We sell toys through our own web shop, and our customers keep asking for something two kids can play at the kitchen table. I'd like a remote-control soccer robot: a small standing figure with a friendly face, lit eyes, some sounds and arms that a child can pose. It has to move about a table or a thin mat at 0.3 m/s or better, turn on the spot, and kick a ball of up to 8 g. Two of them must be able to play at once, and each has to obey its remote from 2 m away whether it faces the child or not. Think 100,000 robots a year, each with its remote. We want to sell the pair for about $35, so it should cost us no more than $9 built.

Keep it under 135 mm tall, and under 160 g with the remote. The remote should stow on the robot, so the two ship together and don't get separated at home. I want half an hour of play per charge, reckoning on 2.2 W. It charges from the micro-USB leads we already stock, whose plug moulding is 10.6 by 8.5 mm, and that should work with the remote stowed.

Broken toys in the post and broken arms in week one are what kill us on returns. It should survive a fall from a 75 cm table, and nothing may come off when a hand is pulled with 90 N, as in the toy pull test. If there are any batteries small enough to swallow, they must sit behind something that needs a tool to open, and its screw must not get lost. How it's made and who makes it is up to you.

## Design

**What a game and a parcel ask**

The robot must be quick and steerable, yet stay upright. I budget 130 g with the remote. A first tally of the pieces comes nearer 145 g, so I check loads at 145 g, a weight of 1.42 N. A fall from 75 cm then carries 0.145 × 9.81 × 0.75 = 1.1 J. The harshest steady load is the 90 N pull on a hand, which runs through wrist, elbow and shoulder into the body.

**Rolling instead of stepping**

Legs that step lose at this size. With a 30 mm stride, 0.3 m/s means ten steps a second, and two moving joints a leg need four drives. I put one driven wheel in each shoe, and steer by driving the two separately. The shoes hide the wheels.

A kicking leg would need a third motor. Instead the robot backs off and dashes into the ball. At 0.38 m/s and with half the speed returned in the rebound, an 8 g ball leaves at 0.38 × 1.5 × 145/153 = 0.54 m/s.

**A drive that fits in a shoe**

A brushed motor of 10 by 8 by 15 mm lies lengthwise ahead of a 16 mm wheel. At 14,000 rpm it needs a large reduction: two stages of about 3.2:1 would still give over 1 m/s, too fast to steer on a table. Three stages of 9:28, 10:32 and 10:31 give 30.9:1, 454 rpm and 0.38 m/s.

The first stage turns the corner with a crown gear. A bevel pair would need both gears set along their axes; a crown gear runs with a plain pinion, whose own position along the shaft matters little.

The driver limits each motor to 0.29 A of its 0.5 A stall current, so 0.58 of its 1 mN m. At 65 % efficiency the wheel gets 0.58 × 30.9 × 0.65 = 12 mN m. Accelerating at 1.5 m/s² with drag of a tenth of the weight takes (0.22 + 0.14) N × 8 mm / 2 = 1.4 mN m a wheel. The tyres slip at about 3 mN m, before the motor reaches its limit.

Gears and gearbox are acetal, with steel pins and plain greased holes as bearings. In a fall the wheel hub's 4 mm stub lands in a 4.5 mm seat in the shoe, which spares the 2 mm axle.

**Staying upright between dashes**

Two free rollers under the toes, 32 mm ahead of the axle, carry the rest of the weight. I estimate the centre of mass 47 mm high and 13 mm ahead of the axle without the remote, and 49 and 9.4 mm with it. The front would lift at 9.81 × 13.3/47 = 2.8 m/s², or 1.9 with the remote. The controller therefore ramps every change of speed at 1.5 m/s². A skid under each heel, 0.4 mm off the floor, catches it if it rocks anyway. Braking would tip it forward only at 9.81 × 18.6/47 = 3.9 m/s².

Turning on the spot drags the rollers sideways. Hence they are hard acetal with rounded treads, while the wheels have soft tyres.

**Arms that must hold a pose and survive a tug**

Motors in the arms would add cost and weight for no gain in play, so a hand poses them. Each arm swings, lifts, bends at the elbow and turns at the wrist. It swings all the way round only when lifted about 50 degrees, because the helmet is in the way.

Bare plastic friction fades as the faces wear. I put O-rings of 1 mm cord in every joint, squeezed 20 % at lift and elbow and 13 % at swing and wrist. A 7 g arm with its mass 30 mm out needs only 2 mN m; I expect the rings to hold several times that.

Every joint is trapped by a head, flange or pin, not snapped in. Under 90 N the wrist's 4 mm peg sees 90/12.6 = 7 MPa. The shoulder's hollow peg, 7 mm outside and 3.4 mm inside, sees 90 × 7.1/31.8 = 20 MPa in bending when the pull runs along the hanging arm. But that arm leans 24 degrees outward on its stop, so a pull straight down has a lever of 7.1 + 34.6 × sin 24° = 21 mm and gives 60 MPa, while ABS yields at about 40. Upper arm and hand are acetal, which is tough and slides well. Caps and forearms are ABS, because they close round the joints and must be glued.

**Heard from front and behind**

A radio link needs no line of sight, but the price favours infrared. The body blocks light, so there are two 38 kHz receivers: one behind the smoked visor, one behind a smoked window in the back of the helmet. The motors ramp down 0.2 s after the last command.

Both remotes share the 38 kHz band, so their signals can collide, and at the same beat they could do so again and again. Hence there are two codes, each with its own beat. A command is 14 bits of 0.8 ms, or 11.2 ms, sent every 56 ms with code 1 and every 84 ms with code 2. Two in a row could be lost only if the beats came within 2 × 11.2 = 22.4 ms of each other, but 84 − 56 and 2 × 56 − 84 are both 28 ms. At worst every second command gets through, 2 × 84 = 168 ms apart.

The demo key held with a left drive key sets a remote to code 1, with a right one to code 2. After a press of its setup button, the robot keeps the next code it hears and answers only to that.

**Power and boards in the chest**

Three AAA cells would weigh about 35 g. A protected 380 mAh lithium pouch weighs 9 g and holds 0.38 × 3.7 = 1.4 Wh, or 38 minutes at 2.2 W. It lies in a tray behind the main board, held by a foam pad that gives if it swells. The tray also backs the board behind the two chest buttons.

Two wires run down each leg to a motor and five up the neck to the eye board. The pairs to the speaker and the charge socket are long enough to plug in with the back lying beside the torso. The charge lead has its own three-way plug, so it can't be swapped with a motor's.

A cell with crossed leads would still fit its keyed plug, and could overheat the board. A P-channel MOSFET at the cell's socket therefore cuts it off. With its gate simply grounded, the charger's 4.2 V would switch it on into a reversed cell. So an N-channel one grounds that gate, and only while the cell's own plus pin is positive; current then passes both ways, and a right cell charges. A 10 kΩ resistor across the switch lets the charger wake a flat cell whose protection has opened. Into a reversed cell it leaks only (4.2 + 3.7) V / 10 kΩ = 0.8 mA. These parts take some board space and add a little to the cost; the model shows all boards bare.

**A remote that rides as a backpack**

Two 3.1 mm pegs on the remote plug into rubber grommets in the robot's back. Rubber gives in a fall where a thin snap hook could break. The remote runs on three LR44 cells. Their door hooks in with two tongues and closes with one screw, which a washer keeps in the door.

**Moulds shared left and right**

At 100,000 a year injection moulding suits nearly every plastic piece, with the colour in the material and no paint. Shells part at their middle plane, with walls of 1.3 to 1.5 mm, draft, and a tongue and groove in the larger seams. To save tools, the same two cap halves and the same two forearm halves serve both arms, and one gearbox serves either shoe. The four shoe halves and two hands do need their own cavities. Foam and eye mask are die-cut, the cell contacts stamped, and the axles and roller pins headed from wire.

**Closing it up**

Drives, shoes, arms, head and remote are built separately. The torso front then takes buttons, main board and tray, and head, arms and shoes drop into half sockets in its seam. The leads are plugged in, the cell is laid in, and the back closes with four screws. The same four give access for repair.

**Check against the brief**

- Face, lit eyes, sounds and posable arms: the eye windows, a 20 mm speaker and the arms' joints are drawn. The lamps and the voice chip aren't in the model yet and must be laid out on the boards; the arms' hold is to be measured.
- Height: met, 122 mm of the 135 allowed.
- Mass: estimated at 130 to 145 g with the remote; to be weighed.
- Speed: 0.38 m/s unloaded and about 0.37 with rolling drag, calculated; to be timed on the mat.
- Turning on the spot: to be tested, and a weak spot. Without the remote, the tyres must grip about 1.1 times as well as the rollers scrub. If they don't, balls that roll every way must replace the rollers.
- Kick: the speed above is calculated; to be tested.
- Two players, and 2 m from any side: to be tested. By calculation a command gets through at least every 168 ms, within the 0.2 s, even when the signals collide. The two robots must first be set to different codes; on the same code, each would obey both remotes.
- Half an hour: met by calculation, 38 minutes with a new cell.
- Charging with the remote stowed: to be tested. The stocked plug fits on nominal sizes, but with less than 0.5 mm to spare, and the remote hangs in soft grommets. A fatter plug won't fit. If the two touch, the remote's lower edge must be cut back.
- Stowed remote: met, by 3.1 mm pegs in 3 mm grommet bores; its hold in a parcel is to be tested.
- 90 N pull: missed by the sum for the shoulder's peg alone, when the hand is pulled straight down. The peg must be thicker, or the cap must bear on the shoulder's face and relieve it; then it is to be tested. A weak spot is also the 1.0 mm wall under the elbow's bore, whose bending has to be worked out.
- Fall from 75 cm: to be tested.
- Small cells: met, behind a screwed door with a captive screw.
- $9: not costed; that takes quotes for moulds, bought parts, boards and assembly before any tool is ordered. Hand-posed arms, infrared, two motors and shared moulds serve it.

One further danger is a cell wired backwards. The cut-off at its socket is designed to block it; before release that is to be tested on real boards, with the charger plugged in and without.

design.py (build123d, millimetres) builds the pieces and their assembly, and ends with product, the parts list, where each made piece names the folder of its shop programs. Part 1 of 3:

FILE: design.py
"""SoccerBot, a remote-control toy robot: one geared wheel in each shoe, arms posed by hand, the remote on its back.

The robot faces -y; its left is +x. A shell half is built lying on its parting face, z = 0, with its outside toward +z.
"""
import math
from functools import cache

from build123d import *


# ---- Moulding
WALL = 1.5  # helmet, torso, shoes and remote
THIN = 1.3  # arms
DRAFT, RIB_DRAFT, PIN_DRAFT = 1.5, 1.0, 0.7
SHUT_DRAFT = 3  # of notches in a seam, where the mould's halves shut on each other
RIB = 1.0
ROOT = 0.6  # radius in the inside corners of the torso's back and the cell tray
GATE_SINK = 0.6  # room for a gate's scar where it faces another piece
LIP = 0.7  # height of the tongue in a seam
PLAY = 0.1
TIGHT, PIN_TIGHT, SLIP = 0.04, 0.02, 0.06  # interference on the axle's knurls, and on the motor's knurl and in plugs; play in glued seats and on steel pins
RUNNING = 0.2  # play of a moulded peg in its bore
LEAD = 0.3  # chamfer on pegs and in the mouths of their bores
CORD, GLAND_W = 1, 1.25  # an O-ring is the friction of each arm joint
GLAND, LIGHT_GLAND = 0.8, 0.87  # it is squeezed 20 % at lift and elbow, and 13 % at swing and wrist, whose rings are larger

# ---- Tapping screws, 2 x 6 throughout
SCREW_D, SCREW_L, SCREW_HEAD, SCREW_HEAD_H = 2, 6, 3.8, 1.6
PILOT, CLEAR, BOSS = 1.65, 2.3, 4.2
WELL, WELL_TUBE, WELL_FLOOR = 4.3, 6.2, 1.4

# ---- Outlines of the shells at their seams: (across, up, fullness). Fullness 0.55 is round, 1 nearly square.
HELMET = [(0, 122, .68), (8.2, 121, .69), (15.8, 117, .7), (21.7, 109.8, .69), (24.5, 101, .67), (24.8, 93, .68), (22.7, 84, .7),
          (17.5, 77.6, .76), (9, 74.4, .77), (0, 73.7, .77)]
CHEST = [(0, 77, .74), (10, 76.8, .72), (20, 75, .66), (26.2, 66, .66), (27.2, 56, .7), (24, 44, .78), (18.5, 33.5, .9), (10, 29.6, .95), (0, 29.3, .95)]
LEG = [(22, 53.6, .6), (28, 50.8, .58), (31.6, 43.3, .63), (34.3, 35, .7), (35.1, 26, .76), (32, 18, .78), (22, 16, .78), (11, 18, .9), (8, 28, .9),
       (9, 40, .8), (14, 50, .65)]
SHOE = [(-14, 27.6, .75), (-22, 27, .68), (-28.2, 24.3, .64), (-32.1, 19.2, .66), (-33.8, 13, .72), (-33.6, 8, .72), (-31.4, 4.4, .7), (-26, 3, .8),
        (-16, 2.8, .92), (0, 2.8, 1), (16, 2.8, 1), (24, 3.4, 1), (27.4, 8, 1), (28, 15, 1), (27, 22.4, .95), (21.5, 26.5, .88), (10, 27.6, .82), (-2, 27.6, .78)]
CAP = [(-1.2, 6.6, .86), (3.2, 9, .8), (10.3, 8.9, .8), (14.9, 6, .8), (16.4, -.5, .8), (15, -6.2, .82), (10, -8.9, .88), (3, -9, .9), (-1, -7, .9), (-2, 0, .88)]
FOREARM = [(-6.7, -1.8, .76), (0, -.6, .66), (6, -2.8, .66), (9.6, -8, .74), (9.5, -14, .74), (5.6, -19, .7), (-1, -19.8, .68), (-6.2, -17.6, .7),
           (-8.5, -12, .76), (-8.6, -5.8, .78)]
REMOTE = [(0, 75.5, .9), (6, 77, .88), (10.5, 82.5, .88), (16.2, 84.2, .9), (20.8, 80, .92), (22.8, 72, .9), (25.6, 61, .88), (27.2, 51, .88),
          (25.4, 43.4, .88), (18, 39.8, .92), (0, 39.3, .95)]

# ---- Head
HELMET_FRONT, HELMET_FRONT_CROWN = 25.1, (0, 95)
HELMET_REAR, HELMET_REAR_CROWN, HELMET_REAR_FULLER = 23.4, (0, 101), 0.06
BAND_RISE = 1.1  # the raised band that runs round the back of the helmet from ear to ear
BAND = [(28, 88.5), (28, 100.5), (20.3, 108.7), (12, 110.3), (0, 110.7)]
HELMET_SCREWS = [(-12.5, 114), (12.5, 114)]
VISOR = [(0, 104.1, 0), (6.8, 104.1, 1.6), (8.1, 106.8, .6), (17.1, 106.8, 3.2), (17.7, 95.5, 60), (17, 84.1, 3.4), (5.7, 83.6, .5), (4.7, 84.7, .6), (0, 84.7, 0)]
VISOR_SINK, VISOR_FLANGE, VISOR_LAP, VISOR_SEAT, VISOR_RIM = 0.35, 1.25, 1.2, 11.2, 0.5
WINDOW_Z, WINDOW_W, WINDOW_H, WINDOW_SEAT, WINDOW_TOP, WINDOW_LAP, PANE = 101.5, 20, 10, 21.4, 23.4, 1.5, 1.1  # for infrared from behind
STAKES, STAKE_D, STAKE_PAD, STAKE_HEAD, STAKE_HEAD_H = [(0, 107.2), (0, 82)], 2.6, 5.1, 4.2, 0.7
MASK_T, EYE_X, EYE_Z, EYE_W, EYE_H, EYE_R, RECEIVER_Z, RECEIVER_W, RECEIVER_H = 0.3, 7, 97.5, 7, 8, 3, 89.3, 9, 4.4
MASK = [(0, 105.7, 0), (1.5, 105.7, 1), (1.5, 108.9), (5, 108.9, .5), (6, 107.6, 1), (18, 107.6, 4), (18, 82.8, 4), (6, 82.8, 1), (5, 80.3, .5), (1.5, 80.3),
        (1.5, 83.5, 1), (0, 83.5, 0)]
EAR_X, EAR_Z, EAR_D = 20.4, 96.4, 18
EAR_H, EAR_FACE = 7.1, [(8.9, 4.7), (7.2, 6.5), (6.6, 6.6), (6.4, 5.7), (5.6, 5.7), (5.4, 6.8), (5, 7.1)]  # (radius, height)
EAR_FLANGE, EAR_FLANGE_T, EAR_RIB_GAP, EAR_HOLLOW = 20.8, 1.1, 11, [(0, 5.1), (4.4, 5.1), (4.8, 4.5), (6.9, 4.5), (7.6, 3.8)]
NECK_RING, NECK_TOP, NECK_SEAT = 25, 73.4, 24.6
NECK, NECK_FLANGE, NECK_BORE, FLANGE_T = 11, 15, 7, 1.3  # a square spigot keys the head

# ---- Torso
CHEST_FRONT, CHEST_REAR, CHEST_CROWN = 23.7, 14.5, (0, 51)
LEG_FRONT, LEG_REAR, LEG_CROWN, LEG_BOTTOM = 13.6, 14, (20, 30), 28.3
LINE_W, LINE_DEPTH, LEG_LINE_X = 0.6, 0.35, 21.4  # the panel line down each leg
FLANK = [(9.4, 25.7), (16.3, 18.1), (29, -1)]  # plan of the bevelled flank of the chest
FLANK_ROWS = [(30, 3.4), (43, 1.1), (56, -.1), (69, -.5), (82, -.6)]  # (height, how far it stands out)
COLLAR = [(-1, 81.1, 19.3, 10), (25, 79.5, 20.2, 10.9)]  # the dish round the neck: (depth, centre height, half width, half height)
DOTS = [(16.3, 53.7), (15, 52.4), (16.7, 51.4), (15.4, 50.1), (17.2, 49.2), (15.8, 47.8), (17.6, 47), (16.5, 45.5)]
DOT_D, DOT_DEPTH = 1.9, 0.3
RING_X, RING_Z, RING_D, RING_BORE, RING_FLOOR, RING_H, RING_SLOPE, RING_TURN = 9.6, 65.5, 6.6, 3.2, 18.4, 3.1, 18, 54
RING_GATE, RING_DIMPLE = 2.4, 1.5  # a ring's gate scar lies at this radius, over a dimple in the floor of its pocket
SETUP = [(0, 65.8, 0), (3.7, 65.6, 3), (6.1, 59, 3), (4.3, 51.6, .8), (0, 51.6, 0)]
SETUP_Z, SETUP_FACE = 58.6, [(50, 24.2), (58.6, 23.6), (67, 21.6)]  # (height, depth) along the button's face
POWER_Z, POWER_W, POWER_H, POWER_TOP = 44.9, 8.8, 5.2, 24.8
BUTTON_SEAT, BUTTON_FLANGE_T, BUTTON_GAP = 19.2, 1.1, 0.25
TORSO_SCREWS = [(s * x, z) for x, z in ((14.4, 68), (24.5, 40)) for s in (-1, 1)]
ANKLE_X, ANKLE_Y, ANKLE_LAP = 10.8, 9.8, 1.8  # square spigot of a shoe and the lap of its flange

# ---- Electrics
BOARD_T = 1.0
MAIN_FACE, MAIN_SCREWS = 13.2, [(-13, 52), (13, 52)]
MAIN_BOARD = [(0, 68, 0), (11.6, 68, 1), (11.6, 64.4, 1), (15, 63.5, 2), (16.8, 56, 1), (16.8, 42, 1), (11.4, 32.6, 1.5), (0, 32.6, 0)]
MAIN_RESTS, REST_L = [(s * x, z) for x, z in ((13.6, 59.6), (13, 39.4)) for s in (-1, 1)], 2.6  # ribs of the chest under the board's corners
TOP_ROW, HEAD_ROW, BOTTOM_ROW = 66, 66.6, 34.6  # the sockets' pins, above and below the cell's tray; the head's plug passes over the tray's wall
# The charge plug has three ways, the middle one empty, so that it fits no motor's or speaker's socket.
MAIN_PLUGS = {"right motor": (-8.6, BOTTOM_ROW, 2), "left motor": (8.6, BOTTOM_ROW, 2), "charge": (2.6, BOTTOM_ROW, 3), "speaker": (-3.3, BOTTOM_ROW, 2),
              "head": (0, HEAD_ROW, 5)}
EYE_FACE, EYE_SCREWS, EYE_PLUG = 5.2, [(-5, 112.6), (5, 112.6)], (0, 104, 5)
EYE_BOARD = [(0, 115.6, 0), (8.4, 115.6, 1.5), (8.4, 108.5, 1), (13, 106, 1), (13, 84.5, 3), (0, 84.5, 0)]
REAR_PINS, REAR_LEAD, REAR_HOLE, REAR_REACH = [(k * 2.54, 108) for k in (-1, 0, 1)], 0.5, 0.9, 14.4  # leads of the rear receiver: in the eye board, and the depth of their bend
REAR_W, REAR_H, REAR_PLAY, REAR_COLLAR = 6, 7, 0.3, 1.3  # its body, and the collar of the window that takes it
CHARGE_FACE, CHARGE_SCREWS, USB_Z = 6.6, [(-8, 37.8), (8, 37.8)], 34.6  # a plug of 10.6 x 8.5 passes under the stowed remote
CHARGE_BOARD = [(0, 41.6, 0), (11, 41.6, 1), (11, 35, 1), (8, 32, 1), (0, 32, 0)]
CHARGE_PADS, CHARGE_HOLE = [(-6.6, 34.1), (6.6, 34.1)], 0.8
USB_W, USB_T, USB_H = 7.5, 2.5, 6.3  # USB micro-B receptacle; its mouth is 6.9 x 1.85
PIN_PITCH, SOCKET_T, SOCKET_H, PLUG_H, SOCKET_OFFSET = 1.25, 3.2, 4.2, 5.7, 0.45  # Molex PicoBlade, top entry; its middle lies so far off its pins
CELL_PLUG, PH_PITCH, PH_W, PH_T, PH_BACK, PH_H, PH_MATED = (8.2, TOP_ROW), 2, 5.9, 4.5, 1.7, 6, 8  # JST PH, top entry; its back is measured from its pins
CELL_PINS = [(PH_PITCH / 2, 0), (-PH_PITCH / 2, 0)]  # from the plug's middle: pin 1 is plus and takes the red lead, pin 2 the black
CELL_L, CELL_W, CELL_T, CELL_Z, CELL_BACK, CELL_RIB_X = 32, 25, 6, 50.1, 0.6, 13.2  # a 602530 pouch is 32 long with its protection board
CELL_RIB_ARM = 9  # a cross rib reaches so far in from each of the two
CELL_PLAY, TRAY_WALL, TRAY_LUGS, SCREW_FLOOR = 0.4, 1.3, (4.4, 12), 1  # the lugs: half widths of the tray's upper and lower wall
FOAM, FOAM_T, FOAM_SQUEEZED = [(0, 62.6, 0), (15.5, 62.6, 2), (15.5, 37.8, 1.5), (11, 37.8, 0.5), (11, 35.3, 1.5), (0, 35.3, 0)], 2, 1.4
SPEAKER_Z, SPEAKER_SEAT = 55, 10.6
SWITCH_PLAY, SWITCH_TRAVEL, SWITCH_SPARE = 0.25, 0.25, 0.2  # a button's free way, its switch's click, and what is left before its stop
WIRE, CELL_WIRE = 0.7, 1  # 30 AWG and 26 AWG over their insulation

# ---- Speaker and tactile switch, as sold
SPEAKER_D = 20  # outside diameter
SPEAKER_H = 4  # depth over all
SPEAKER_RIM = 1.6  # width of the gasket on the rim
SPEAKER_RIM_H = 0.5  # gasket thickness
SPEAKER_TRAY = 2  # basket depth, rim to floor
SPEAKER_FLOOR = 14.6  # diameter of the basket's floor
SPEAKER_CUP = 10  # magnet cup diameter
SPEAKER_VENT = 1.6  # vents in the floor
TACT_SWITCH_W = 6  # body, both ways
TACT_SWITCH_H = 4.3  # height of the button's top over the board
TACT_SWITCH_HB = 3.5  # height of the body over the board
TACT_SWITCH_BUTTON = 3.5  # button diameter
TACT_SWITCH_RIM = 4.3  # height of the button's round part; below H if a square head for a cap stands on it
TACT_SWITCH_SQ = 0.0  # side of the square head, 0 if none
TACT_SWITCH_PX = 8  # terminals apart along x, middle of hole or pad
TACT_SWITCH_PY = 4.5  # terminals apart along y
TACT_SWITCH_LEG = 0.7  # terminal width
TACT_SWITCH_PIN = 0  # terminal length below the board's top, 0 for surface mount
TACT_SWITCH_SPAN = 9  # width over the terminals

# ---- Arms. Across is outward along the swing axis, up is along the shoulder's face.
SHOULDER_X, SHOULDER_Z, SHOULDER_TILT, SHOULDER_WALL = 23.4, 66.8, 22, 2.4
PEG_D, PEG_BORE, PEG_FLANGE, PEG_FLANGE_T = 7, 3.4, 10.6, 1.9
CAP_HALF, CAP_CROWN, CAP_BOTTOM, CAP_DISC, CAP_SLOT_TOP = 9.3, (6.2, -.7), -8.2, 8.4, 5.5
LIFT_AT, LIFT_PIN_D, LIFT_PIN_L = (7.2, -1.1), 2, 16
LIFT_RING, LIFT_BOSS = 4, 6.8  # the spigot of the O-ring on each cheek of the hub, and the boss behind it
HUB_R, HUB_BACK, HUB_T, ARM_T, ARM_W, UPPER_ARM = 8.2, 5.6, 8.6, 5.4, 6.4, 14.8
HUB_POCKETS = [(2.2, 4.2), (-1.3, .9), (-4.7, -2.6)]
GUSSET, GUSSET_W = [(2, -6), (5.4, -6), (3.5, -9.8), (2, -9.8)], 1.6  # a web from the hub to the outside of the neck: (outward, up)
KNUCKLE_R, KNUCKLE_T, ELBOW_PIN, ELBOW_EAR, ELBOW_W = 4.4, 4.8, 3, 9, 14.6
ELBOW_BORE, ELBOW_FLOOR = ELBOW_PIN + 2 * GLAND, 1.9  # the floor of each ear carries its peg
NOTCH_R, LUG_HALF = 3.3, 13  # a lug in the forearm runs in a notch under the knuckle and stops the elbow
FOREARM_HALF, FOREARM_CROWN, FOREARM_TOP, FOREARM_L = 8.7, (0, -9.5), -3.9, 17.4
FOREARM_DOWELS = [(-3.6, -10.6), (4.4, -11)]
GUARD, GUARD_RISE = [(-.4, -3), (-.4, -6.2), (2, -8), (2, -FOREARM_L + .2), (13, -FOREARM_L + .2), (13, -3)], 0.5  # the raised back of the forearm
WRIST_D, WRIST_L, WRIST_HEAD = 4, 2.6, 7
PALM_T, PALM_W, PALM_L = 10, 12.6, 2.4
FINGER = [(3.9, -3.3), (3.4, -10.2), (-.1, -13.2)]  # knuckle, middle joint, tip
FINGER_W, FINGER_T, FINGER_SHORT = 2.9, 2.3, (1.4, 0, 0, 0.6)  # the tips, from the little finger to the index
FINGER_GROOVE = 0.1  # shallow enough to strip from the mould
THUMB, THUMB_T = [(-3.9, -3), (-5.5, -6.6), (-4.5, -9.6)], 2.9
DOWEL, DOWEL_POST, DOWEL_L = 1.6, 3.6, 3  # pins between the glued halves of cap and forearm
LIFT, ELBOW, CLEAR_LIFT = (2, 72), (0, 80), 50  # ranges from the hanging arm; lifted to the last, it swings all round past the helmet
POSE = {"left": (59.5, 10, 36), "right": (0, 9, 12)}  # swing, lift and elbow as the robot stands

# ---- Shoes. Across is the robot's y.
SHOE_X, SHOE_HALF, SHOE_CROWN = 21.8, 16.4, (-3, 12)
TOE_FULLER = 0.15  # the inner half is fuller at the big toe
PANEL_HALF, PANEL_BOTTOM, PANEL_R, PANEL_RISE, PAD_RISE = 10.6, 9.5, 4.5, 0.3, 0.8
TOE_PADS = [(9.9, 13.2, 6.2, 5), (14.4, 16.6, 4.6, 3.7)]  # (bottom, top, half width at each)
BUMPER = [(-34.8, 5.9, .66), (-33.5, 7.8, .66), (-29.5, 8, .7), (-26.5, 6.4, .7), (-29, 4.1, .7), (-33.2, 3.8, .66)]
BUMPER_HALF, BUMPER_CROWN = 8, (-29.4, 6)
HEEL_Y = 24  # the heel's flat back
# The crease that sweeps from the toe up to the heel: (y, height, depth on the outer half, on the inner half, lean of the face under it)
CREASE = [(-34, 8.6, 4.6, 7, 45), (-29, 8.8, 10.9, 13.1, 40), (-23, 8.6, 13.9, 15.1, 36), (-14, 8.2, 15.8, 16, 33), (-4, 8.8, 16.3, 16.3, 27),
          (4, 12.5, 16.3, 16.3, 16), (12, 17.5, 16.1, 16.1, 8), (19, 20.2, 15.5, 15.5, 5), (26, 21, 14.4, 14.4, 4)]
SHOE_SCREWS = [(-14.5, 21), (18.4, 17)]
# The driven wheels carry 6/10 of the weight (7/10 with the remote on) and the free toe rollers the rest. Braking from ahead only unloads
# the wheels, so it can't tip the robot onto its toes; a hard start rocks it 2 degrees onto its heel skids.
WHEEL_Y, WHEEL_D, WHEEL_W, RIM_D, WHEEL_GAP = 9, 16, 3.6, 13, 0.35
STUB_D, STUB_L, STUB_PLAY = 4, 1.6, 0.5  # the hub's stub runs clear in the shoe, and lands in its seat when the robot is dropped
AXLE_D, AXLE_L, AXLE_END, COLLAR_D, COLLAR_T, AXLE_PLAY = 2, 15, 5.4, 3.2, 0.7, 0.06
ROLLER_D, ROLLER_W, ROLLER_L = 8, 3, 3.3
ROLLER_PIN = [(1.7, 4.6), (2.2, ROLLER_L + RUNNING), (3.6, 0.8)]  # (diameter, length) of its knurled shank, journal and head
SKID, SKID_HALF = [(18.6, 4.6), (22.3, 0.4, 1), (23.5, 0.4, 0.5), (23.6, 4.6)], 2  # under the heel, just clear of the floor

# ---- Gearbox: 9:28, 10:32 and 10:31 give 30.9:1, so 14,000 rpm is 0.38 m/s. Its x runs forward from the axle to the motor, z toward the wheel
MODULE, SHIFT, BACKLASH = 0.3, 0.4, 0.05
MOTOR_TEETH, CROWN_TEETH, PINION_TEETH, SECOND_TEETH, AXLE_TEETH = 9, 28, 10, 32, 31
MOTOR_TOOTH, PINION_TOOTH, WHEEL_TOOTH = (0.8, 1.15), (0.95, 1.3), (1.05, 1.2)  # addendum and dedendum in modules: the spur stages overlap 1.44, and 1.2 with all play taken up
SECOND_AT = MODULE * (PINION_TEETH + AXLE_TEETH) / 2
CROWN_AT = SECOND_AT + MODULE * (PINION_TEETH + SECOND_TEETH) / 2
CROWN_RADII, CROWN_TIP, CROWN_ROOT = (4, 4.4, 4.75), 1.27, 1.8  # tip and root are measured from the motor's axis
RATIO = CROWN_TEETH / MOTOR_TEETH * SECOND_TEETH / PINION_TEETH * AXLE_TEETH / PINION_TEETH
GEAR_END, GEAR_PIN_D, GEAR_PIN_L, GEAR_PIN_END = 3.15, 1, 10, 4.2
AXLE_GEAR_AT = -0.7  # the axle gear's flat face, whose gate scar passes over the second gear's teeth
GEAR_GATE, GATE_GROOVE = 2.5, 2  # the gate scars of the crown gear and the second gear run at this radius, in grooves of the gearbox that are so wide
PIN_BOSS, CROWN_RECESS, SECOND_HUB = 2.4, 0.7, 5.2  # the base's bosses hold the pins upright, and the crown gear in mesh
BOX_X, BOX_TILT, BOX_HALF, BOX_SIDE, BOX_NOSE, BOX_ROOM, BOX_WALL = 20, 8, 5.1, 6.3, 6.1, 3.3, 1
BOX_LUG = 8.4  # one lug stands so far behind the axle, and one to each side of the motor: the upper takes a screw, the lower the toe roller
LUG_AT = (BOX_LUG * math.cos(math.radians(BOX_TILT)) - (WHEEL_D - ROLLER_D) / 2) / math.sin(math.radians(BOX_TILT))
BOX_LUGS, BOX_DOWELS, BOX_DOWEL_D = [(-BOX_LUG, 0), (LUG_AT, -BOX_LUG), (LUG_AT, BOX_LUG)], [(17.8, -4.1), (17.8, 4.1)], 1.2
BOX_PEGS, BOX_PEG_D, BOX_PEG_L = [CROWN_AT, 29], 2.8, 2
PEG_SLOT = 0.6  # the first peg places the gearbox in the shoe; the second lies in a slot that is so much longer than wide, and only keeps it from turning
MOTOR_AT, MOTOR_D, MOTOR_FLATS, MOTOR_L, MOTOR_NOSE, MOTOR_SHAFT, MOTOR_SHAFT_L, MOTOR_RPM = 19.6, 10, 8, 15, 4, 1, 4, 14000
MOTOR_PINION_L, MOTOR_PINION_FLOOR = 3.5, 0.7
BOX_END = MOTOR_AT + MOTOR_L + BOX_WALL + PLAY
WHEEL_FACE = BOX_HALF + WHEEL_GAP + 0.3 + WHEEL_W

# ---- Remote, stowed with its grips upward
REMOTE_Y, REMOTE_HALF, REMOTE_CROWN = 23.4, 8, (0, 57)
REMOTE_CHEEK = (29.4, 46, 60, 3.6)  # block on each side: reach, bottom, top, half thickness
REMOTE_PEGS, REMOTE_PEG_D, REMOTE_PEG_END, REMOTE_PEG_FOOT = [(-18.2, 55), (18.2, 55)], 3.1, 7.9, 5.6  # they plug into grommets in the robot's back
GROMMET_SEAT, GROMMET_HOLE, GROMMET_T, GROMMET_BORE, GROMMET_D, GROMMET_LIP = 10.4, 5, 1.5, 3, 8, 1.5  # as sold, for a 5 mm hole
REMOTE_SCREWS, REMOTE_FACE = [(-16, 66), (16, 66), (0, 46.6)], 1.9
KEYS = [(-16, 56, 6), (-16, 47.5, 6), (16, 56, 6), (16, 47.5, 6), (0, 53.4, 6), (-7, 45.2, 4), (7, 45.2, 4)]  # 4 drive keys, kick, demo, power
LAMP_AT, KEY_SWITCH_H, KEYPAD_T = (6.4, 50.4), 2.5, 1
COIN_D, COIN_T, COIN_Z = 11.6, 5.4, 64  # LR44
COIN_END_PLAY, COIN_STOP_PITCH = 0.3, 4  # two ribs at each end of the stack stop it in a drop, before it bends a contact too far
DOOR_W, DOOR_BOTTOM, DOOR_TOP, DOOR_SCREW = 23, 51.2, 71, (0, 54.6)
TONGUE_X, TONGUE_W, TONGUE_L, TONGUE_T = 8.6, 2.9, 1.3, 1.2  # two hook the door's far edge under the shell
WAIST_D, WAIST_L, DOOR_HEAD = 1.4, 3.8, 6.2  # the door's M2 screw leaves its nut before its thread reaches the washer that keeps it in the door
NUT_AF, NUT_T, NUT_SEAT, NUT_BOSS = 4, 1.6, 1.9, 6.8  # ISO 4032 M2
KEEPER_D, KEEPER_BORE, KEEPER_T, KEEPER_SEAT = 4, 1.6, 0.3, 4.6  # retaining washer, as sold
CONTACT_T, CONTACT_W, CONTACT_X, CONTACT_FOOT, CONTACT_FLAT, CONTACT_LEAF, CONTACT_BEND, CONTACT_R = 0.3, 4, 9.95, 52.4, 5, 10, 10, 1
CONTACT_FREE = 5.5  # degrees that a leaf is bent further: it is pressed back 0.5 mm by three cells of 5.0, and 1.1 mm by three of 5.4
CONTACT_TABS, CONTACT_TAB_W, CONTACT_TAB_L, CONTACT_HOLE = (1, 3.6), 0.94, 1.8, 1  # the tabs fill their holes from corner to corner
REMOTE_BOARD = [(0, 57.6, 0), (10.8, 57.6, .6), (10.8, 69, .6), (19.6, 69, 1.5), (23, 55, 3), (23, 44.6, 3), (16, 41.6, 3), (0, 41.6, 0)]

SUB = Mode.SUBTRACT
BELOW = (Align.CENTER, Align.CENTER, Align.MAX)
ABOVE = (Align.CENTER, Align.CENTER, Align.MIN)


# ======================================================================== Shapes that many pieces use

def tan(degrees):
    return math.tan(math.radians(degrees))


def polar(r, degrees, about=(0, 0)):
    return about[0] + r * math.cos(math.radians(degrees)), about[1] + r * math.sin(math.radians(degrees))


def both_sides(half):
    """A symmetric outline from its +x half, which starts and ends on the centre line."""
    return half + [(-x, *rest) for x, *rest in half[-2:0:-1]]


def other_side(rim):
    return [(-x, *rest) for x, *rest in rim[::-1]]


def closed(half):
    """A symmetric rim that ends on its first point. It crosses the centre line square there, so that two halves meet flush."""
    return both_sides(half) + half[:1]


def rim_spline(points, run):
    """The curve all round a rim's points."""
    if points[0] != points[-1]:
        return Edge.make_spline(points, periodic=True, parameters=run)
    square = (points[1] - points[-2]) / (2 * run[1])
    return Edge.make_spline(points, tangents=[square, square], parameters=run[:-1], scale=False)


def rim_curve(rim, inset):
    """The points of a rim moved in by inset, their outward normals and their spline parameters."""
    pairs = list(zip(rim, rim[1:] + rim[:1]))
    turn = math.copysign(1, sum(a[0] * b[1] - a[1] * b[0] for a, b in pairs))
    run = [0]
    for a, b in pairs:
        run.append(run[-1] + math.dist(a[:2], b[:2]))
    points = [Vector(x, y) for x, y, _ in rim]
    edge = rim_spline(points, run)
    normals = [edge.tangent_at(p).cross(Vector(0, 0, turn)) for p in points]
    return [p - n * inset for p, n in zip(points, normals)], normals, run


def rim_face(rim, inset):
    points, _, run = rim_curve(rim, inset)
    face = Face(Wire([rim_spline(points, run)]))
    return face if face.normal_at().Z > 0 else -face


def dome(rim, crown, depth, inset=0.0, levels=11):
    """Half a shell as a solid, lofted through contours from its rim up to its crown. It leaves the rim with draft."""
    points, normals, run = rim_curve(rim, inset)
    top, centre, contours = depth - inset, Vector(crown), []
    for level in range(levels):
        t, contour = 0.975 * level / (levels - 1), []
        b0, b1, b2, b3 = (1 - t) ** 3, 3 * t * (1 - t) ** 2, 3 * t * t * (1 - t), t ** 3
        for point, normal, (_, _, full) in zip(points, normals, rim):
            lean = tan(DRAFT) * top / (point - centre).dot(normal)
            spread = b0 + b1 * (1 - lean * full) + b2 * full
            rise = 1 if level == levels - 1 else b1 * full + b2 + b3
            contour.append(centre + (point - centre) * spread + Vector(0, 0, top * rise))
        contours.append(Wire([rim_spline(contour, run)]))
    return Solid.make_loft(contours)


def outline(corners, grow=0.0):
    """A face through corners (x, y) or (x, y, radius), grown all round."""
    corners = [c for c in corners if not (len(c) > 2 and c[0] == 0 and c[2] == 0)]
    with BuildSketch() as sketch:
        Polygon(*[c[:2] for c in corners], align=None)
        for x, y, *radius in corners:
            if radius and radius[0]:
                fillet(sketch.vertices().sort_by_distance((x, y))[0], radius[0])
        if grow:
            offset(amount=grow, kind=Kind.INTERSECTION)
    face = sketch.face()
    return face if face.normal_at().Z > 0 else -face


def prism(face, z0, z1, taper=0.0):
    """A face of the parting plane, drawn out from z0 to z1; with taper it narrows on the way."""
    with BuildPart() as solid:
        extrude(face.moved(Pos(0, 0, z0)), z1 - z0, dir=(0, 0, 1), taper=taper)
    return solid.part


def post(at, d, z0, z1, draft=RIB_DRAFT):
    """A drafted round: d across at z0, wider toward z1 (narrower, if the draft is negative)."""
    plane = Plane((*at, z0), z_dir=(0, 0, math.copysign(1, z1 - z0)), x_dir=(0.6, 0.8, 0))
    length = abs(z1 - z0)
    return Solid.make_cone(d / 2, d / 2 + length * tan(draft), length, plane) if draft else Solid.make_cylinder(d / 2, length, plane)


def peg(at, d, z0, z1):
    """A pin that stands on z0, with a lead-in on its tip."""
    pin = post(at, d, z0, z1, 0)
    return pin.chamfer(LEAD, None, [pin.edges().filter_by(GeomType.CIRCLE).sort_by(Axis.Z)[-1 if z1 > z0 else 0]])


def mouth(at, d, z, way=1):
    """The lead-in of a bore that starts at z and runs up, or down."""
    return post(at, d + 2 * LEAD, z, z + way * (LEAD + 0.1), -45)


def slot(at, length, width, grow=0.0):
    with BuildSketch() as oval:
        with Locations(at):
            SlotOverall(length + 2 * grow, width + 2 * grow)
    return oval.face()


def block(x0, y0, x1, y1, z0, z1, draft=RIB_DRAFT):
    """A drafted rib or pad: its given size at z0, wider toward z1 (narrower, if the draft is negative)."""
    (x0, x1), (y0, y1) = sorted((x0, x1)), sorted((y0, y1))
    ends = [Wire.make_polygon([(x0 - g, y0 - g, z), (x1 + g, y0 - g, z), (x1 + g, y1 + g, z), (x0 - g, y1 + g, z)])
            for z, g in ((z0, 0), (z1, abs(z1 - z0) * tan(draft)))]
    if not draft:
        return Solid.make_box(x1 - x0, y1 - y0, abs(z1 - z0), Plane((x0, y0, min(z0, z1))))
    return Solid.make_loft(ends, ruled=True)


def beyond(point, normal, inset=0.0, draft=1.0):
    """All that lies outside a flat face of a shell; the face leans by its draft."""
    way = Vector(normal).normalized()
    plane = Plane(Vector(point) - way * inset, z_dir=way + Vector(0, 0, tan(draft)))
    return Solid.make_box(300, 300, 100, Plane(plane.from_local_coords((-150, -150, 0)), plane.x_dir, plane.z_dir))


def pilots(places, z0, z1):
    return [post(at, PILOT, z0, z1, -PIN_DRAFT) for at in places]


def wells(places, floor=WELL_FLOOR, top=30):
    """The wells in which screw heads lie, sunk from the outside."""
    return [post(at, WELL, floor, top) for at in places]


def clear_holes(places, z0=-3, z1=WELL_FLOOR + 1):
    return [post(at, CLEAR, z0, z1, 0) for at in places]


def seam_band(rims, wall, groove):
    """The tongue of a seam, or the groove that takes it, as a sketch."""
    outer, inner = (wall / 2 - PLAY, wall + 0.35) if groove else (wall / 2, wall - 0.04)
    with BuildSketch() as band:
        for rim in rims:
            add(rim_face(rim, outer))
        for rim in rims:
            add(rim_face(rim, inner), mode=SUB)
    return band.sketch


def mirrored(part):
    """The same piece for the other side."""
    with BuildPart() as other:
        add(part.mirror(Plane.YZ))
    return other.part


# ======================================================================== Head

@cache
def helmet_skin(front, inset=0.0):
    rim = closed(HELMET)
    if front:
        return dome(rim, HELMET_FRONT_CROWN, HELMET_FRONT, inset)
    rim = [(x, z, full + (HELMET_REAR_FULLER if x and z > 90 else 0)) for x, z, full in rim]
    with BuildPart() as skin:
        add(dome(rim, HELMET_REAR_CROWN, HELMET_REAR, inset - BAND_RISE))
        add(prism(outline(BAND + other_side(BAND[:-1]), -inset), -1, 30, DRAFT), mode=Mode.INTERSECT)
        add(dome(rim, HELMET_REAR_CROWN, HELMET_REAR, inset))
    return skin.part


def ear_seats():
    """Half holes for the ears, each with a keyed slot for the ear's flange"""
    with BuildPart() as seats:
        with BuildSketch(Plane.YZ.offset(EAR_X - PLAY / 2)):
            with Locations((EAR_Z, 0)):
                Circle(EAR_FLANGE / 2 + PLAY)
                Rectangle(EAR_D + 2 * PLAY + 0.1, 30, mode=Mode.INTERSECT)
        extrude(amount=EAR_FLANGE_T + PLAY)
        with BuildSketch(Plane.YZ.offset(EAR_X + 0.5)):
            with Locations((EAR_Z, 0)):
                Circle(EAR_D / 2 + PLAY)
        extrude(amount=7)
        mirror(about=Plane.YZ)
    return seats.part


def neck_bore():
    return block(-NECK_BORE / 2, NECK_TOP - 6, NECK_BORE / 2, NECK_TOP + 5, -0.2, NECK_BORE / 2, -SHUT_DRAFT)


def helmet_half(front, fittings):
    """What both helmet halves have: the shell, ear ribs and the neck's spigot."""
    under = NECK_TOP - WALL - 2 * PLAY
    with BuildPart() as room:
        add(helmet_skin(front, WALL))
        add([block(s * (EAR_X - 1.2), z - RIB / 2, s * 27, z + RIB / 2, 0.1, 20) for s in (-1, 1)
             for z in (EAR_Z - EAR_RIB_GAP / 2, EAR_Z + EAR_RIB_GAP / 2)] + fittings, mode=SUB)
    with BuildPart() as seat:  # stands on the torso's neck ring
        with BuildSketch(Plane.XZ.offset(-NECK_TOP - PLAY / 2)):
            Circle(NECK_SEAT / 2)
            Rectangle(NECK_SEAT + 2, NECK_SEAT, align=(Align.CENTER, Align.MIN), mode=Mode.INTERSECT)
        extrude(amount=-3)
        add(beyond((0, NECK_TOP + 0.07), (0, -1)), mode=SUB)
    with BuildPart() as half:
        add(helmet_skin(front))
        add(seat.part)
        add(block(-NECK / 2, under - 0.5, NECK / 2, NECK_TOP + 1, 0, NECK / 2, -RIB_DRAFT))
        add(block(-NECK_FLANGE / 2, under - FLANGE_T, NECK_FLANGE / 2, under, 0, NECK_FLANGE / 2, -RIB_DRAFT))
        add(room.part, mode=SUB)
    return half.part


def helmet_seam(groove):
    with BuildSketch() as band:
        add(seam_band([closed(HELMET)], WALL, groove))
        with Locations((0, EAR_Z)):
            Rectangle(60, EAR_D + (1 if groove else 3), mode=SUB)
        with Locations((0, NECK_TOP)):
            Rectangle(NECK_SEAT + (1 if groove else 3), 10, mode=SUB)
    return band.sketch


@cache
def helmet_front_shell():
    bosses = [post(at, BOSS, 0, 24) for at in HELMET_SCREWS] + [post(at, BOSS, EYE_FACE, 24) for at in EYE_SCREWS]
    with BuildPart() as rim:  # a narrow rebate round the visor
        add(prism(outline(both_sides(VISOR), VISOR_RIM), 15, 27))
        add(helmet_skin(True, VISOR_SINK - PLAY), mode=SUB)
    with BuildPart() as helmet:
        add(helmet_half(True, bosses))
        add(rim.part, mode=SUB)
        add(prism(outline(both_sides(VISOR)), 15, 27), mode=SUB)
        add([ear_seats(), neck_bore(), *pilots(HELMET_SCREWS, 0, 13.6), *pilots(EYE_SCREWS, EYE_FACE, 18.4)], mode=SUB)
        extrude(helmet_seam(groove=True), LIP + PLAY, dir=(0, 0, 1), mode=SUB)
    return helmet.part


def make_helmet_front(staked=True):
    """Its two studs are heat-staked over the visor and the eye mask"""
    seat = VISOR_SEAT - MASK_T
    spare = STAKE_HEAD_H * (STAKE_HEAD / STAKE_D) ** 2
    with BuildPart() as studs:
        add([post(at, STAKE_D, seat - spare, 25, PIN_DRAFT) for at in STAKES])
        add(helmet_skin(True, WALL / 2), mode=Mode.INTERSECT)
        if staked:
            split(bisect_by=Plane.XY.offset(seat))
            add([post(at, STAKE_HEAD, seat - STAKE_HEAD_H, seat, 0) for at in STAKES])
    with BuildPart() as helmet:
        add(helmet_front_shell())
        add(studs.part)
    return helmet.part


def window_outline(grow=0.0):
    return slot((0, WINDOW_Z), WINDOW_W, WINDOW_H, grow)


def make_helmet_rear():
    with BuildPart() as helmet:
        add(helmet_half(False, [post(at, WELL_TUBE, 0, 24) for at in HELMET_SCREWS] + [prism(window_outline(WINDOW_LAP), WINDOW_SEAT, 26, -RIB_DRAFT)]))
        add([ear_seats(), neck_bore(), *wells(HELMET_SCREWS), prism(window_outline(PLAY), WINDOW_SEAT - 0.1, 27, RIB_DRAFT)], mode=SUB)
        add(clear_holes(HELMET_SCREWS), mode=SUB)
        extrude(helmet_seam(groove=False), LIP, dir=(0, 0, -1))
    return helmet.part


def make_rear_window():
    """A smoked pane before the rear receiver, glued by its flange inside the helmet. Its collar keeps the receiver in place"""
    x, z, reach = REAR_W / 2 + REAR_PLAY, REAR_H / 2 + REAR_PLAY, REAR_REACH + 0.5
    with BuildPart() as window:
        add(prism(window_outline(), WINDOW_SEAT, WINDOW_TOP, RIB_DRAFT))
        chamfer(window.faces().sort_by(Axis.Z)[-1].edges(), LEAD)
        add(prism(window_outline(WINDOW_LAP), WINDOW_SEAT - PANE, WINDOW_SEAT))
        add(prism(window_outline(-PANE), WINDOW_SEAT - PANE, WINDOW_TOP - PANE, RIB_DRAFT), mode=SUB)
        add(block(-x - REAR_COLLAR, WINDOW_Z - z - 0.5, x + REAR_COLLAR, WINDOW_Z + z + 0.5, WINDOW_SEAT, WINDOW_TOP - PANE, 0))
        add(block(-x - REAR_COLLAR, WINDOW_Z - z - REAR_COLLAR, x + REAR_COLLAR, WINDOW_Z + z + REAR_COLLAR, WINDOW_SEAT, reach, -0.5))
        add(block(-x, WINDOW_Z - z, x, WINDOW_Z + z, WINDOW_TOP - PANE, reach, 0.5), mode=SUB)
        chamfer(window.faces().sort_by(Axis.Z)[0].inner_wires()[0].edges(), LEAD)
    return window.part


def make_visor():
    """Smoked pane on a frame that lies behind the helmet's wall; the frame's back carries the eye mask."""
    behind = WALL + PLAY / 2
    (_, top), (side, _), (_, bottom) = VISOR[2][:2], VISOR[4][:2], VISOR[6][:2]
    with BuildSketch() as frame:
        with Locations((0, (top + bottom) / 2)):
            RectangleRounded(2 * (side + VISOR_LAP) - 0.6, top - bottom + 2 * VISOR_LAP, 4.5)
    with BuildPart() as pane:
        add(prism(outline(both_sides(VISOR), -PLAY / 2), VISOR_SEAT, 27))
        add(helmet_skin(True, VISOR_SINK), mode=Mode.INTERSECT)
    with BuildPart() as hollow:
        add(prism(offset(frame.face(), -VISOR_FLANGE, mode=Mode.PRIVATE).face(), VISOR_SEAT, 27, RIB_DRAFT))
        add(helmet_skin(True, behind + VISOR_FLANGE), mode=Mode.INTERSECT)
        add([post(at, STAKE_PAD, VISOR_SEAT, 27) for at in STAKES], mode=SUB)
    with BuildPart() as visor:
        add([prism(frame.face(), VISOR_SEAT, 27, RIB_DRAFT), *[post(at, STAKE_PAD + 0.7, VISOR_SEAT, 27, -RIB_DRAFT) for at in STAKES]])
        add(helmet_skin(True, behind), mode=Mode.INTERSECT)
        add(pane.part)
        add(hollow.part, mode=SUB)
        add([post(at, STAKE_D + 0.15, VISOR_SEAT - 2, 27, PIN_DRAFT) for at in STAKES], mode=SUB)
    return visor.part


def make_eye_mask():
    """Black film with two eye windows and one for the infrared receiver; two forks take the studs"""
    with BuildPart() as mask:
        with BuildSketch():
            add(outline(both_sides(MASK)))
            with Locations((-EYE_X, EYE_Z), (EYE_X, EYE_Z)):
                RectangleRounded(EYE_W, EYE_H, EYE_R, mode=SUB)
            with Locations((0, RECEIVER_Z)):
                SlotOverall(RECEIVER_W, RECEIVER_H, mode=SUB)
        extrude(amount=MASK_T)
    return mask.part


def make_ear():
    r = EAR_D / 2
    with BuildPart() as ear:
        with BuildSketch(Plane.XZ):
            Polygon((r - 1.3, 0), (EAR_FLANGE / 2, 0), (EAR_FLANGE / 2, EAR_FLANGE_T), (r, EAR_FLANGE_T), *EAR_FACE, (0, EAR_H), *EAR_HOLLOW, align=None)
        revolve(axis=Axis.Z)
        Box(EAR_D + 0.1, 30, 20, mode=Mode.INTERSECT)  # flats on the flange key it
        with BuildSketch(Plane.XY.offset(EAR_H)):
            RegularPolygon(3.7, 6)
        extrude(amount=-0.8, taper=15, mode=SUB)
        with BuildSketch(Plane.XY.offset(EAR_H - 0.9)):  # two facets in the six-sided recess
            Polygon((3.3, 0), (0.5, 0.3), (0.5, 2.9), (1.8, 2.9), align=None)
            mirror(about=Plane.YZ)
        extrude(amount=0.6)
    return ear.part


# ======================================================================== Torso

def shoulder(side):
    """In a torso half: the middle of a shoulder's face, x along the swing axis."""
    place = Pos(SHOULDER_X, SHOULDER_Z) * Rot(0, 0, SHOULDER_TILT)
    return place if side > 0 else Pos(-SHOULDER_X, SHOULDER_Z) * Rot(0, 0, -SHOULDER_TILT)


def flank(side, inset):
    """What is bevelled off one side of the chest."""
    rows = []
    for height, out in FLANK_ROWS:
        shift = out - inset
        arc = [(side * (x + 0.78 * shift), height, z + 0.62 * shift) for x, z in FLANK]
        corner = (side * 45, height, 35)
        rows.append(Wire([Edge.make_three_point_arc(*arc), Edge.make_line(arc[2], corner), Edge.make_line(corner, arc[0])]))
    return Solid.make_loft(rows)


def leg_domes(front, inset):
    return [dome(rim, (s * LEG_CROWN[0], LEG_CROWN[1]), LEG_FRONT if front else LEG_REAR, inset) for s, rim in ((1, LEG), (-1, other_side(LEG)))]


@cache
def torso_skin(front, inset=0.0):
    with BuildPart() as collar:
        for depth, height, wide, high in COLLAR:
            with BuildSketch(Plane.XY.offset(depth)):
                with Locations((0, height)):
                    Ellipse(wide + inset, high + inset)
        loft()
    with BuildPart() as ring:
        with BuildSketch(Plane.XZ.offset(-NECK_TOP - 1)):
            Circle(NECK_RING / 2 - inset)
            Rectangle(NECK_RING + 2, NECK_RING, align=(Align.CENTER, Align.MIN), mode=Mode.INTERSECT)
        extrude(amount=8)
        add(beyond((0, NECK_TOP), (0, 1), inset), mode=SUB)
    with BuildPart() as legs:
        add(leg_domes(front, inset))
        add(beyond((0, LEG_BOTTOM), (0, -1), inset), mode=SUB)
    with BuildPart() as skin:
        add(dome(both_sides(CHEST), CHEST_CROWN, CHEST_FRONT if front else CHEST_REAR, inset))
        for s in (-1, 1):
            add(beyond((s * SHOULDER_X, SHOULDER_Z), (s, tan(SHOULDER_TILT)), inset * SHOULDER_WALL / WALL), mode=SUB)
            if front:
                add(flank(s, inset), mode=SUB)
        add(collar.part, mode=SUB)
        add([ring.part, legs.part])
    return skin.part


def torso_sockets():
    """Half sockets in the seam for the neck, the shoulder pegs and the ankles. The square ones hold at their corners and widen toward the seam"""
    neck = block(-NECK / 2, NECK_TOP - 3, NECK / 2, NECK_TOP + 0.3, NECK / 2 + PLAY / 2, -0.2, SHUT_DRAFT)
    pegs = [shoulder(s) * Solid.make_cylinder(r, end + 3, Plane((-3 * s, 0, 0), (0, 0, -1), (s, 0, 0))) for s in (-1, 1)
            for r, end in (((PEG_D + RUNNING) / 2, 1), (PEG_D / 2 + LIGHT_GLAND, GLAND_W - SHOULDER_WALL))]
    half = (ANKLE_X + PLAY) / 2
    ankles = [block(s * SHOE_X - half, LEG_BOTTOM - 0.3, s * SHOE_X + half, LEG_BOTTOM + 3, (ANKLE_Y + PLAY) / 2, -0.2, SHUT_DRAFT) for s in (-1, 1)]
    return [neck, *pegs, *ankles]


def torso_seam(groove):
    with BuildSketch() as band:
        add(seam_band([both_sides(CHEST), LEG, other_side(LEG)], WALL, groove))
        with Locations((0, 41)):
            Rectangle(80, 21 if groove else 19, mode=Mode.INTERSECT)
    return band.sketch


def power_outline(grow=0.0, drop=0.0):
    return slot((0, POWER_Z - drop), POWER_W, POWER_H, grow)


def ring_pockets():
    gate_x, gate_z = polar(RING_GATE, RING_TURN, (RING_X, RING_Z))
    return [post((s * RING_X, RING_Z), RING_D + SLIP, RING_FLOOR - PLAY, 26, PIN_DRAFT) + post((s * gate_x, gate_z), RING_DIMPLE, RING_FLOOR - GATE_SINK, RING_FLOOR)
            for s in (-1, 1)]

def make_torso_front():
    setup = both_sides(SETUP)
    with BuildPart() as room:
        add(torso_skin(True, WALL))
        add([post(at, BOSS, 0, 24) for at in TORSO_SCREWS] + [post(at, BOSS, MAIN_FACE, 24) for at in MAIN_SCREWS], mode=SUB)
        add([block(x - RIB / 2, z - REST_L / 2, x + RIB / 2, z + REST_L / 2, MAIN_FACE, 24, PIN_DRAFT) for x, z in MAIN_RESTS], mode=SUB)
        add([post((s * RING_X, RING_Z), RING_D + 2, RING_FLOOR - PLAY - WALL, 24) for s in (-1, 1)], mode=SUB)
        add([prism(outline(setup, 1.5), BUTTON_SEAT, 24), prism(power_outline(1.3), BUTTON_SEAT, 24)], mode=SUB)  # guides of the buttons
    with BuildPart() as dimples:
        for x, z in DOTS:
            add([Solid.make_cylinder(DOT_D / 2, 8, Plane((s * x, z, 18.1 - 1.12 * (x - 16.3) + 0.09 * (54 - z)), z_dir=(s * 0.5, 0, 0.87)).offset(-3))
                 for s in (-1, 1)])
        for s in (-1, 1):
            with BuildPart(mode=SUB):
                add(block(0, 35, s * 30, 60, 0, 30, 0))
                add(flank(s, DOT_DEPTH), mode=SUB)
    with BuildPart() as lines:  # one down the front of each leg
        add([block(s * (LEG_LINE_X - LINE_W / 2), LEG_BOTTOM - 1, s * (LEG_LINE_X + LINE_W / 2), 44, 8, 15, 0) for s in (-1, 1)])
        add([*leg_domes(True, LINE_DEPTH), dome(both_sides(CHEST), CHEST_CROWN, CHEST_FRONT, -0.1)], mode=SUB)
    with BuildPart() as torso:
        add(torso_skin(True))
        add(room.part, mode=SUB)
        add([dimples.part, lines.part], mode=SUB)
        add(prism(power_outline(0.1, 1.4), CHEST_FRONT - 0.7, 26), mode=SUB)  # finger dish under the power button
        add([prism(window, BUTTON_SEAT - 1, 26, RIB_DRAFT) for window in (outline(setup, BUTTON_GAP), power_outline(BUTTON_GAP))] + ring_pockets(), mode=SUB)
        add(torso_sockets() + pilots(TORSO_SCREWS[:2], 0, 15) + pilots(TORSO_SCREWS[2:], 0, 9.8) + pilots(MAIN_SCREWS, MAIN_FACE, MAIN_FACE + 6.8), mode=SUB)
        extrude(torso_seam(groove=True), LIP + PLAY, dir=(0, 0, 1), mode=SUB)
    return torso.part


def grommet_seats():
    """A flat panel with a hole for each grommet, sunk from both sides."""
    inside = GROMMET_SEAT - GROMMET_T
    return [shape for at in REMOTE_PEGS for shape in (post(at, GROMMET_D + 0.4, GROMMET_SEAT, 18), post(at, GROMMET_D + 0.3, inside, 5), post(at, GROMMET_HOLE, 5, 18, 0))]


def make_torso_rear():
    """Holds the speaker and the charge socket, and shuts the cell in its tray"""
    rest, cross = CELL_BACK + FOAM_SQUEEZED, SPEAKER_Z - SPEAKER_D / 2
    with BuildPart() as bed:  # ribs that press on the cell's pad; the speaker's leads pass between the lower two
        with BuildSketch(Plane.XY.offset(rest)) as plan:
            with Locations((CELL_RIB_X, CELL_Z)):
                RectangleRounded(RIB, CELL_W - 1.2, 0.4)
            with Locations((CELL_RIB_X, cross)):
                RectangleRounded(CELL_RIB_ARM, RIB, 0.4, align=(Align.MAX, Align.CENTER))
            fillet(plan.vertices().sort_by_distance((CELL_RIB_X - RIB / 2, cross))[:2], ROOT + 0.3)
        extrude(amount=14, taper=-RIB_DRAFT)
        mirror(about=Plane.YZ)
    with BuildPart() as seat:
        add(post((0, SPEAKER_Z), SPEAKER_D + 2.2, SPEAKER_SEAT - 1.4, 16))
        add([post((0, SPEAKER_Z), SPEAKER_D + 0.2, 5, SPEAKER_SEAT, 0), post((0, SPEAKER_Z), SPEAKER_D - 3, 5, 17, -RIB_DRAFT)], mode=SUB)
    with BuildPart() as room:
        add(torso_skin(False, WALL))
        floors = room.faces().filter_by(GeomType.PLANE).filter_by(lambda face: abs(face.normal_at().Y) > 0.99)  # of the legs and the neck
        fillet([edge for edge in floors.edges() if edge.center().Z > 1], ROOT)
        bosses = [post(at, WELL_TUBE, 0, 16) for at in TORSO_SCREWS] + [post(at, BOSS, CHARGE_FACE, 16) for at in CHARGE_SCREWS]
        for fittings in (bed.part, bosses):
            add(fittings, mode=SUB)
            fillet(room.edges(Select.NEW).filter_by(lambda edge: edge.center().Z > 1), ROOT)
        add([seat.part] + [post(at, GROMMET_D + 2.8, GROMMET_SEAT - GROMMET_T, 16) for at in REMOTE_PEGS], mode=SUB)
    with BuildPart() as torso:
        add(torso_skin(False))
        add(room.part, mode=SUB)
        add(torso_sockets() + wells(TORSO_SCREWS) + grommet_seats() + pilots(CHARGE_SCREWS, CHARGE_FACE, CHARGE_FACE + 5.5), mode=SUB)
        add(clear_holes(TORSO_SCREWS), mode=SUB)
        with BuildSketch(Plane.XY.offset(SPEAKER_SEAT)):  # grille
            with Locations((0, SPEAKER_Z)):
                Circle(1.25)
                with PolarLocations(3.7, 6, start_angle=30):
                    Circle(1.15)
                with PolarLocations(6.6, 6):
                    Circle(1.4)
        extrude(amount=6, mode=SUB)
        with BuildSketch(Plane.XY.offset(CHARGE_FACE + 1)):  # window for the USB plug
            with Locations((0, USB_Z)):
                RectangleRounded(USB_W + 1, USB_T + 1, 1)
        extrude(amount=9, mode=SUB)
        extrude(torso_seam(groove=False), LIP, dir=(0, 0, -1))
    return torso.part


def make_chest_ring():
    """Its face slopes with the chest."""
    face = Plane((0, 0, RING_H), z_dir=(tan(RING_SLOPE), 0, 1))
    with BuildPart() as ring:
        Cylinder(RING_D / 2, 2 * RING_H, align=ABOVE)
        chamfer(ring.edges().sort_by(Axis.Z)[0], 0.3)
        split(bisect_by=face, keep=Keep.BOTTOM)
        chamfer(ring.faces().sort_by(Axis.Z)[-1].edges(), 0.3)
        Cylinder(RING_BORE / 2, 20, mode=SUB)
        with Locations(face):
            Cone(RING_BORE / 2 - 0.3, RING_BORE / 2 + 0.45, 1.2, align=(Align.CENTER, Align.CENTER, Align.MAX), mode=SUB)
    return ring.part


BUTTON_BACK = BUTTON_SEAT - BUTTON_FLANGE_T
PLUNGER_END = MAIN_FACE + TACT_SWITCH_H + SWITCH_PLAY


def plunger(z, top):
    """A rib behind a button. Its notch presses the switch's stem, and under a hard push its ends land on the switch's body"""
    with BuildPart() as rib:
        add(block(-3.6, z - 0.6, 3.6, z + 0.6, MAIN_FACE + TACT_SWITCH_HB + SWITCH_PLAY + SWITCH_TRAVEL + SWITCH_SPARE, top, 0.5))
        add(block(-TACT_SWITCH_BUTTON / 2 - 0.3, z - 1, TACT_SWITCH_BUTTON / 2 + 0.3, z + 1, MAIN_FACE, PLUNGER_END, 0), mode=SUB)
    return rib.part


def setup_face(inset):
    """All that lies in front of the setup button's face."""
    with BuildPart() as front:
        with BuildSketch(Plane.YZ):
            with BuildLine():
                arc = ThreePointArc(*[(z, depth - inset) for z, depth in SETUP_FACE])
                Polyline(arc @ 1, ((arc @ 1).X, 30), ((arc @ 0).X, 30), arc @ 0)
            make_face()
        extrude(amount=10, both=True)
    return front.part


def make_setup_button():
    shape = both_sides(SETUP)
    with BuildPart() as hollow:
        loft([Pos(0, 0, BUTTON_BACK) * outline(shape, -1), Pos(0, 0, 25) * outline(shape, -1.12)], ruled=True)
        add(setup_face(1.2), mode=SUB)
    with BuildPart() as button:
        loft([Pos(0, 0, BUTTON_BACK) * outline(shape, 0.05), Pos(0, 0, 26) * outline(shape, -0.08)], ruled=True)
        add(setup_face(0), mode=SUB)
        with BuildSketch(Plane.XY.offset(BUTTON_BACK)):  # flange behind the chest
            with Locations((0, SETUP_Z)):
                RectangleRounded(6, 16.6, 1)
            with Locations((0, SETUP_Z - 2)):
                RectangleRounded(14, 5, 1)
        extrude(amount=BUTTON_FLANGE_T)
        add(hollow.part, mode=SUB)
        add(plunger(SETUP_Z, SETUP_FACE[1][1] - 0.6))
    return button.part


def make_power_button():
    with BuildPart() as button:
        add(prism(power_outline(), BUTTON_BACK, POWER_TOP, RIB_DRAFT))
        fillet(button.faces().sort_by(Axis.Z)[-1].edges(), 0.9)
        add(prism(power_outline(1), BUTTON_BACK, BUTTON_SEAT))  # flange behind the chest
        add(prism(power_outline(-1), BUTTON_BACK, POWER_TOP - 1.3, RIB_DRAFT), mode=SUB)
        add(plunger(POWER_Z, POWER_TOP - 1))
    return button.part


BOARD_BACK = BOARD_T - MAIN_FACE  # the robot's y of the main board's back
TRAY_BED = CELL_BACK - CELL_T


def make_cell_tray():
    """The cell lies on its flat bed, between its walls. The board's screws hold it, and its frame backs the board behind both switches"""
    under, top, (upper, lower) = TRAY_BED - TRAY_WALL, CELL_BACK - 0.7, TRAY_LUGS
    end, side, (screw_x, _) = CELL_L / 2 + CELL_PLAY, CELL_W / 2 + CELL_PLAY, MAIN_SCREWS[1]
    with BuildPart() as pocket:
        add(block(-end, CELL_Z - side, end, CELL_Z + side, TRAY_BED, top + 1))
        fillet(pocket.faces().sort_by(Axis.Z)[0].edges(), ROOT)
    with BuildPart() as frame:
        with BuildSketch(Plane.XY.offset(BOARD_BACK)) as plan:
            with Locations((0, (SETUP_Z + POWER_Z) / 2)):
                Rectangle(2 * screw_x + RIB, SETUP_Z - POWER_Z + RIB)
                with GridLocations(screw_x, 0, 2, 1):
                    Rectangle(screw_x - RIB, SETUP_Z - POWER_Z - RIB, mode=SUB)
            with Locations(*MAIN_SCREWS):
                Circle(WELL_TUBE / 2)
            fillet(plan.vertices().filter_by(lambda corner: abs(corner.X) < screw_x + RIB), ROOT + 0.2)
        extrude(amount=under - BOARD_BACK, taper=-RIB_DRAFT)
    with BuildPart() as tray:
        add(block(-end - TRAY_WALL, CELL_Z - CELL_W / 2, end + TRAY_WALL, CELL_Z + CELL_W / 2, under, top, -RIB_DRAFT))
        add(block(-upper, CELL_Z, upper, CELL_Z + side + TRAY_WALL, under, top, -RIB_DRAFT))
        add(block(-lower, CELL_Z - side - TRAY_WALL, lower, CELL_Z, under, top, -RIB_DRAFT))
        add(pocket.part, mode=SUB)
        add(frame.part)
        fillet(tray.faces().filter_by(Plane.XY).filter_by_position(Axis.Z, under - 0.1, under + 0.1).edges().filter_by(
            lambda edge: abs(edge.center().X) < end + 0.5 and abs(edge.center().Y - CELL_Z) < CELL_W / 2 - 1), ROOT)
        add(wells(MAIN_SCREWS, BOARD_BACK + SCREW_FLOOR, TRAY_BED), mode=SUB)
        add(clear_holes(MAIN_SCREWS, BOARD_BACK, under), mode=SUB)
    return tray.part


def make_foam_pad():
    """Stuck to the cell's back. It presses the cell into its tray, gives if the cell swells, and keeps it off the screw heads"""
    with BuildPart() as pad:
        with BuildSketch():
            add(outline(both_sides(FOAM)))
        extrude(amount=FOAM_T)
    return pad.part


# ======================================================================== Arms

def turned(point, degrees):
    """A point of the upper arm, lifted by that angle, as it lies in the shoulder cap."""
    return polar(math.hypot(*point), math.degrees(math.atan2(point[1], point[0])) + degrees, LIFT_AT)


CAP_FACE = 0.1
CAP_DOWELS = [turned((5, HUB_BACK - 0.07 + DOWEL_POST / 2), LIFT[1]), (2.1, -6.3)]  # the upper post stops the lift


@cache
def cap_skin(inset=0.0):
    with BuildPart() as skin:
        add(dome(CAP, CAP_CROWN, CAP_HALF, inset))
        add(beyond((CAP_FACE, 0), (-1, 0), inset * 1.4), mode=SUB)
        add(beyond((0, CAP_BOTTOM), (0, -1), inset), mode=SUB)
    return skin.part


def cap_slot():
    """The slot for the hub; its lower end stops the hanging arm."""
    edge, cheek = -ARM_T / 2 - 0.02, HUB_T / 2 + PLAY
    with BuildPart() as gap:
        with BuildSketch(Plane.XY.offset(cheek)):
            Polygon(turned((edge, 0), LIFT[0]), turned((edge, -12), LIFT[0]), (20, -13), (20, CAP_SLOT_TOP + 1), (12, CAP_SLOT_TOP), align=None)
        extrude(amount=-cheek - 2, taper=-SHUT_DRAFT)
        add(post(LIFT_AT, 2 * (HUB_BACK + PLAY), -2, cheek, 0))
        add(beyond((12, CAP_SLOT_TOP), (-1, 8), 0.15, 3), mode=SUB)  # draft where the mould shuts off
    return gap.part


def peg_bore():
    return Solid.make_cylinder(PEG_BORE / 2, 9, Plane((-6, 0, 0), (0, 0, -1), (1, 0, 0)))


def dowel_pins(places):
    return [peg(at, DOWEL, 0.5, -DOWEL_L) for at in places]


def dowel_holes(places, depth=DOWEL_L + 1):
    return [post(at, DOWEL + PLAY, 0, depth, -0.3) + mouth(at, DOWEL + PLAY, 0) for at in places]
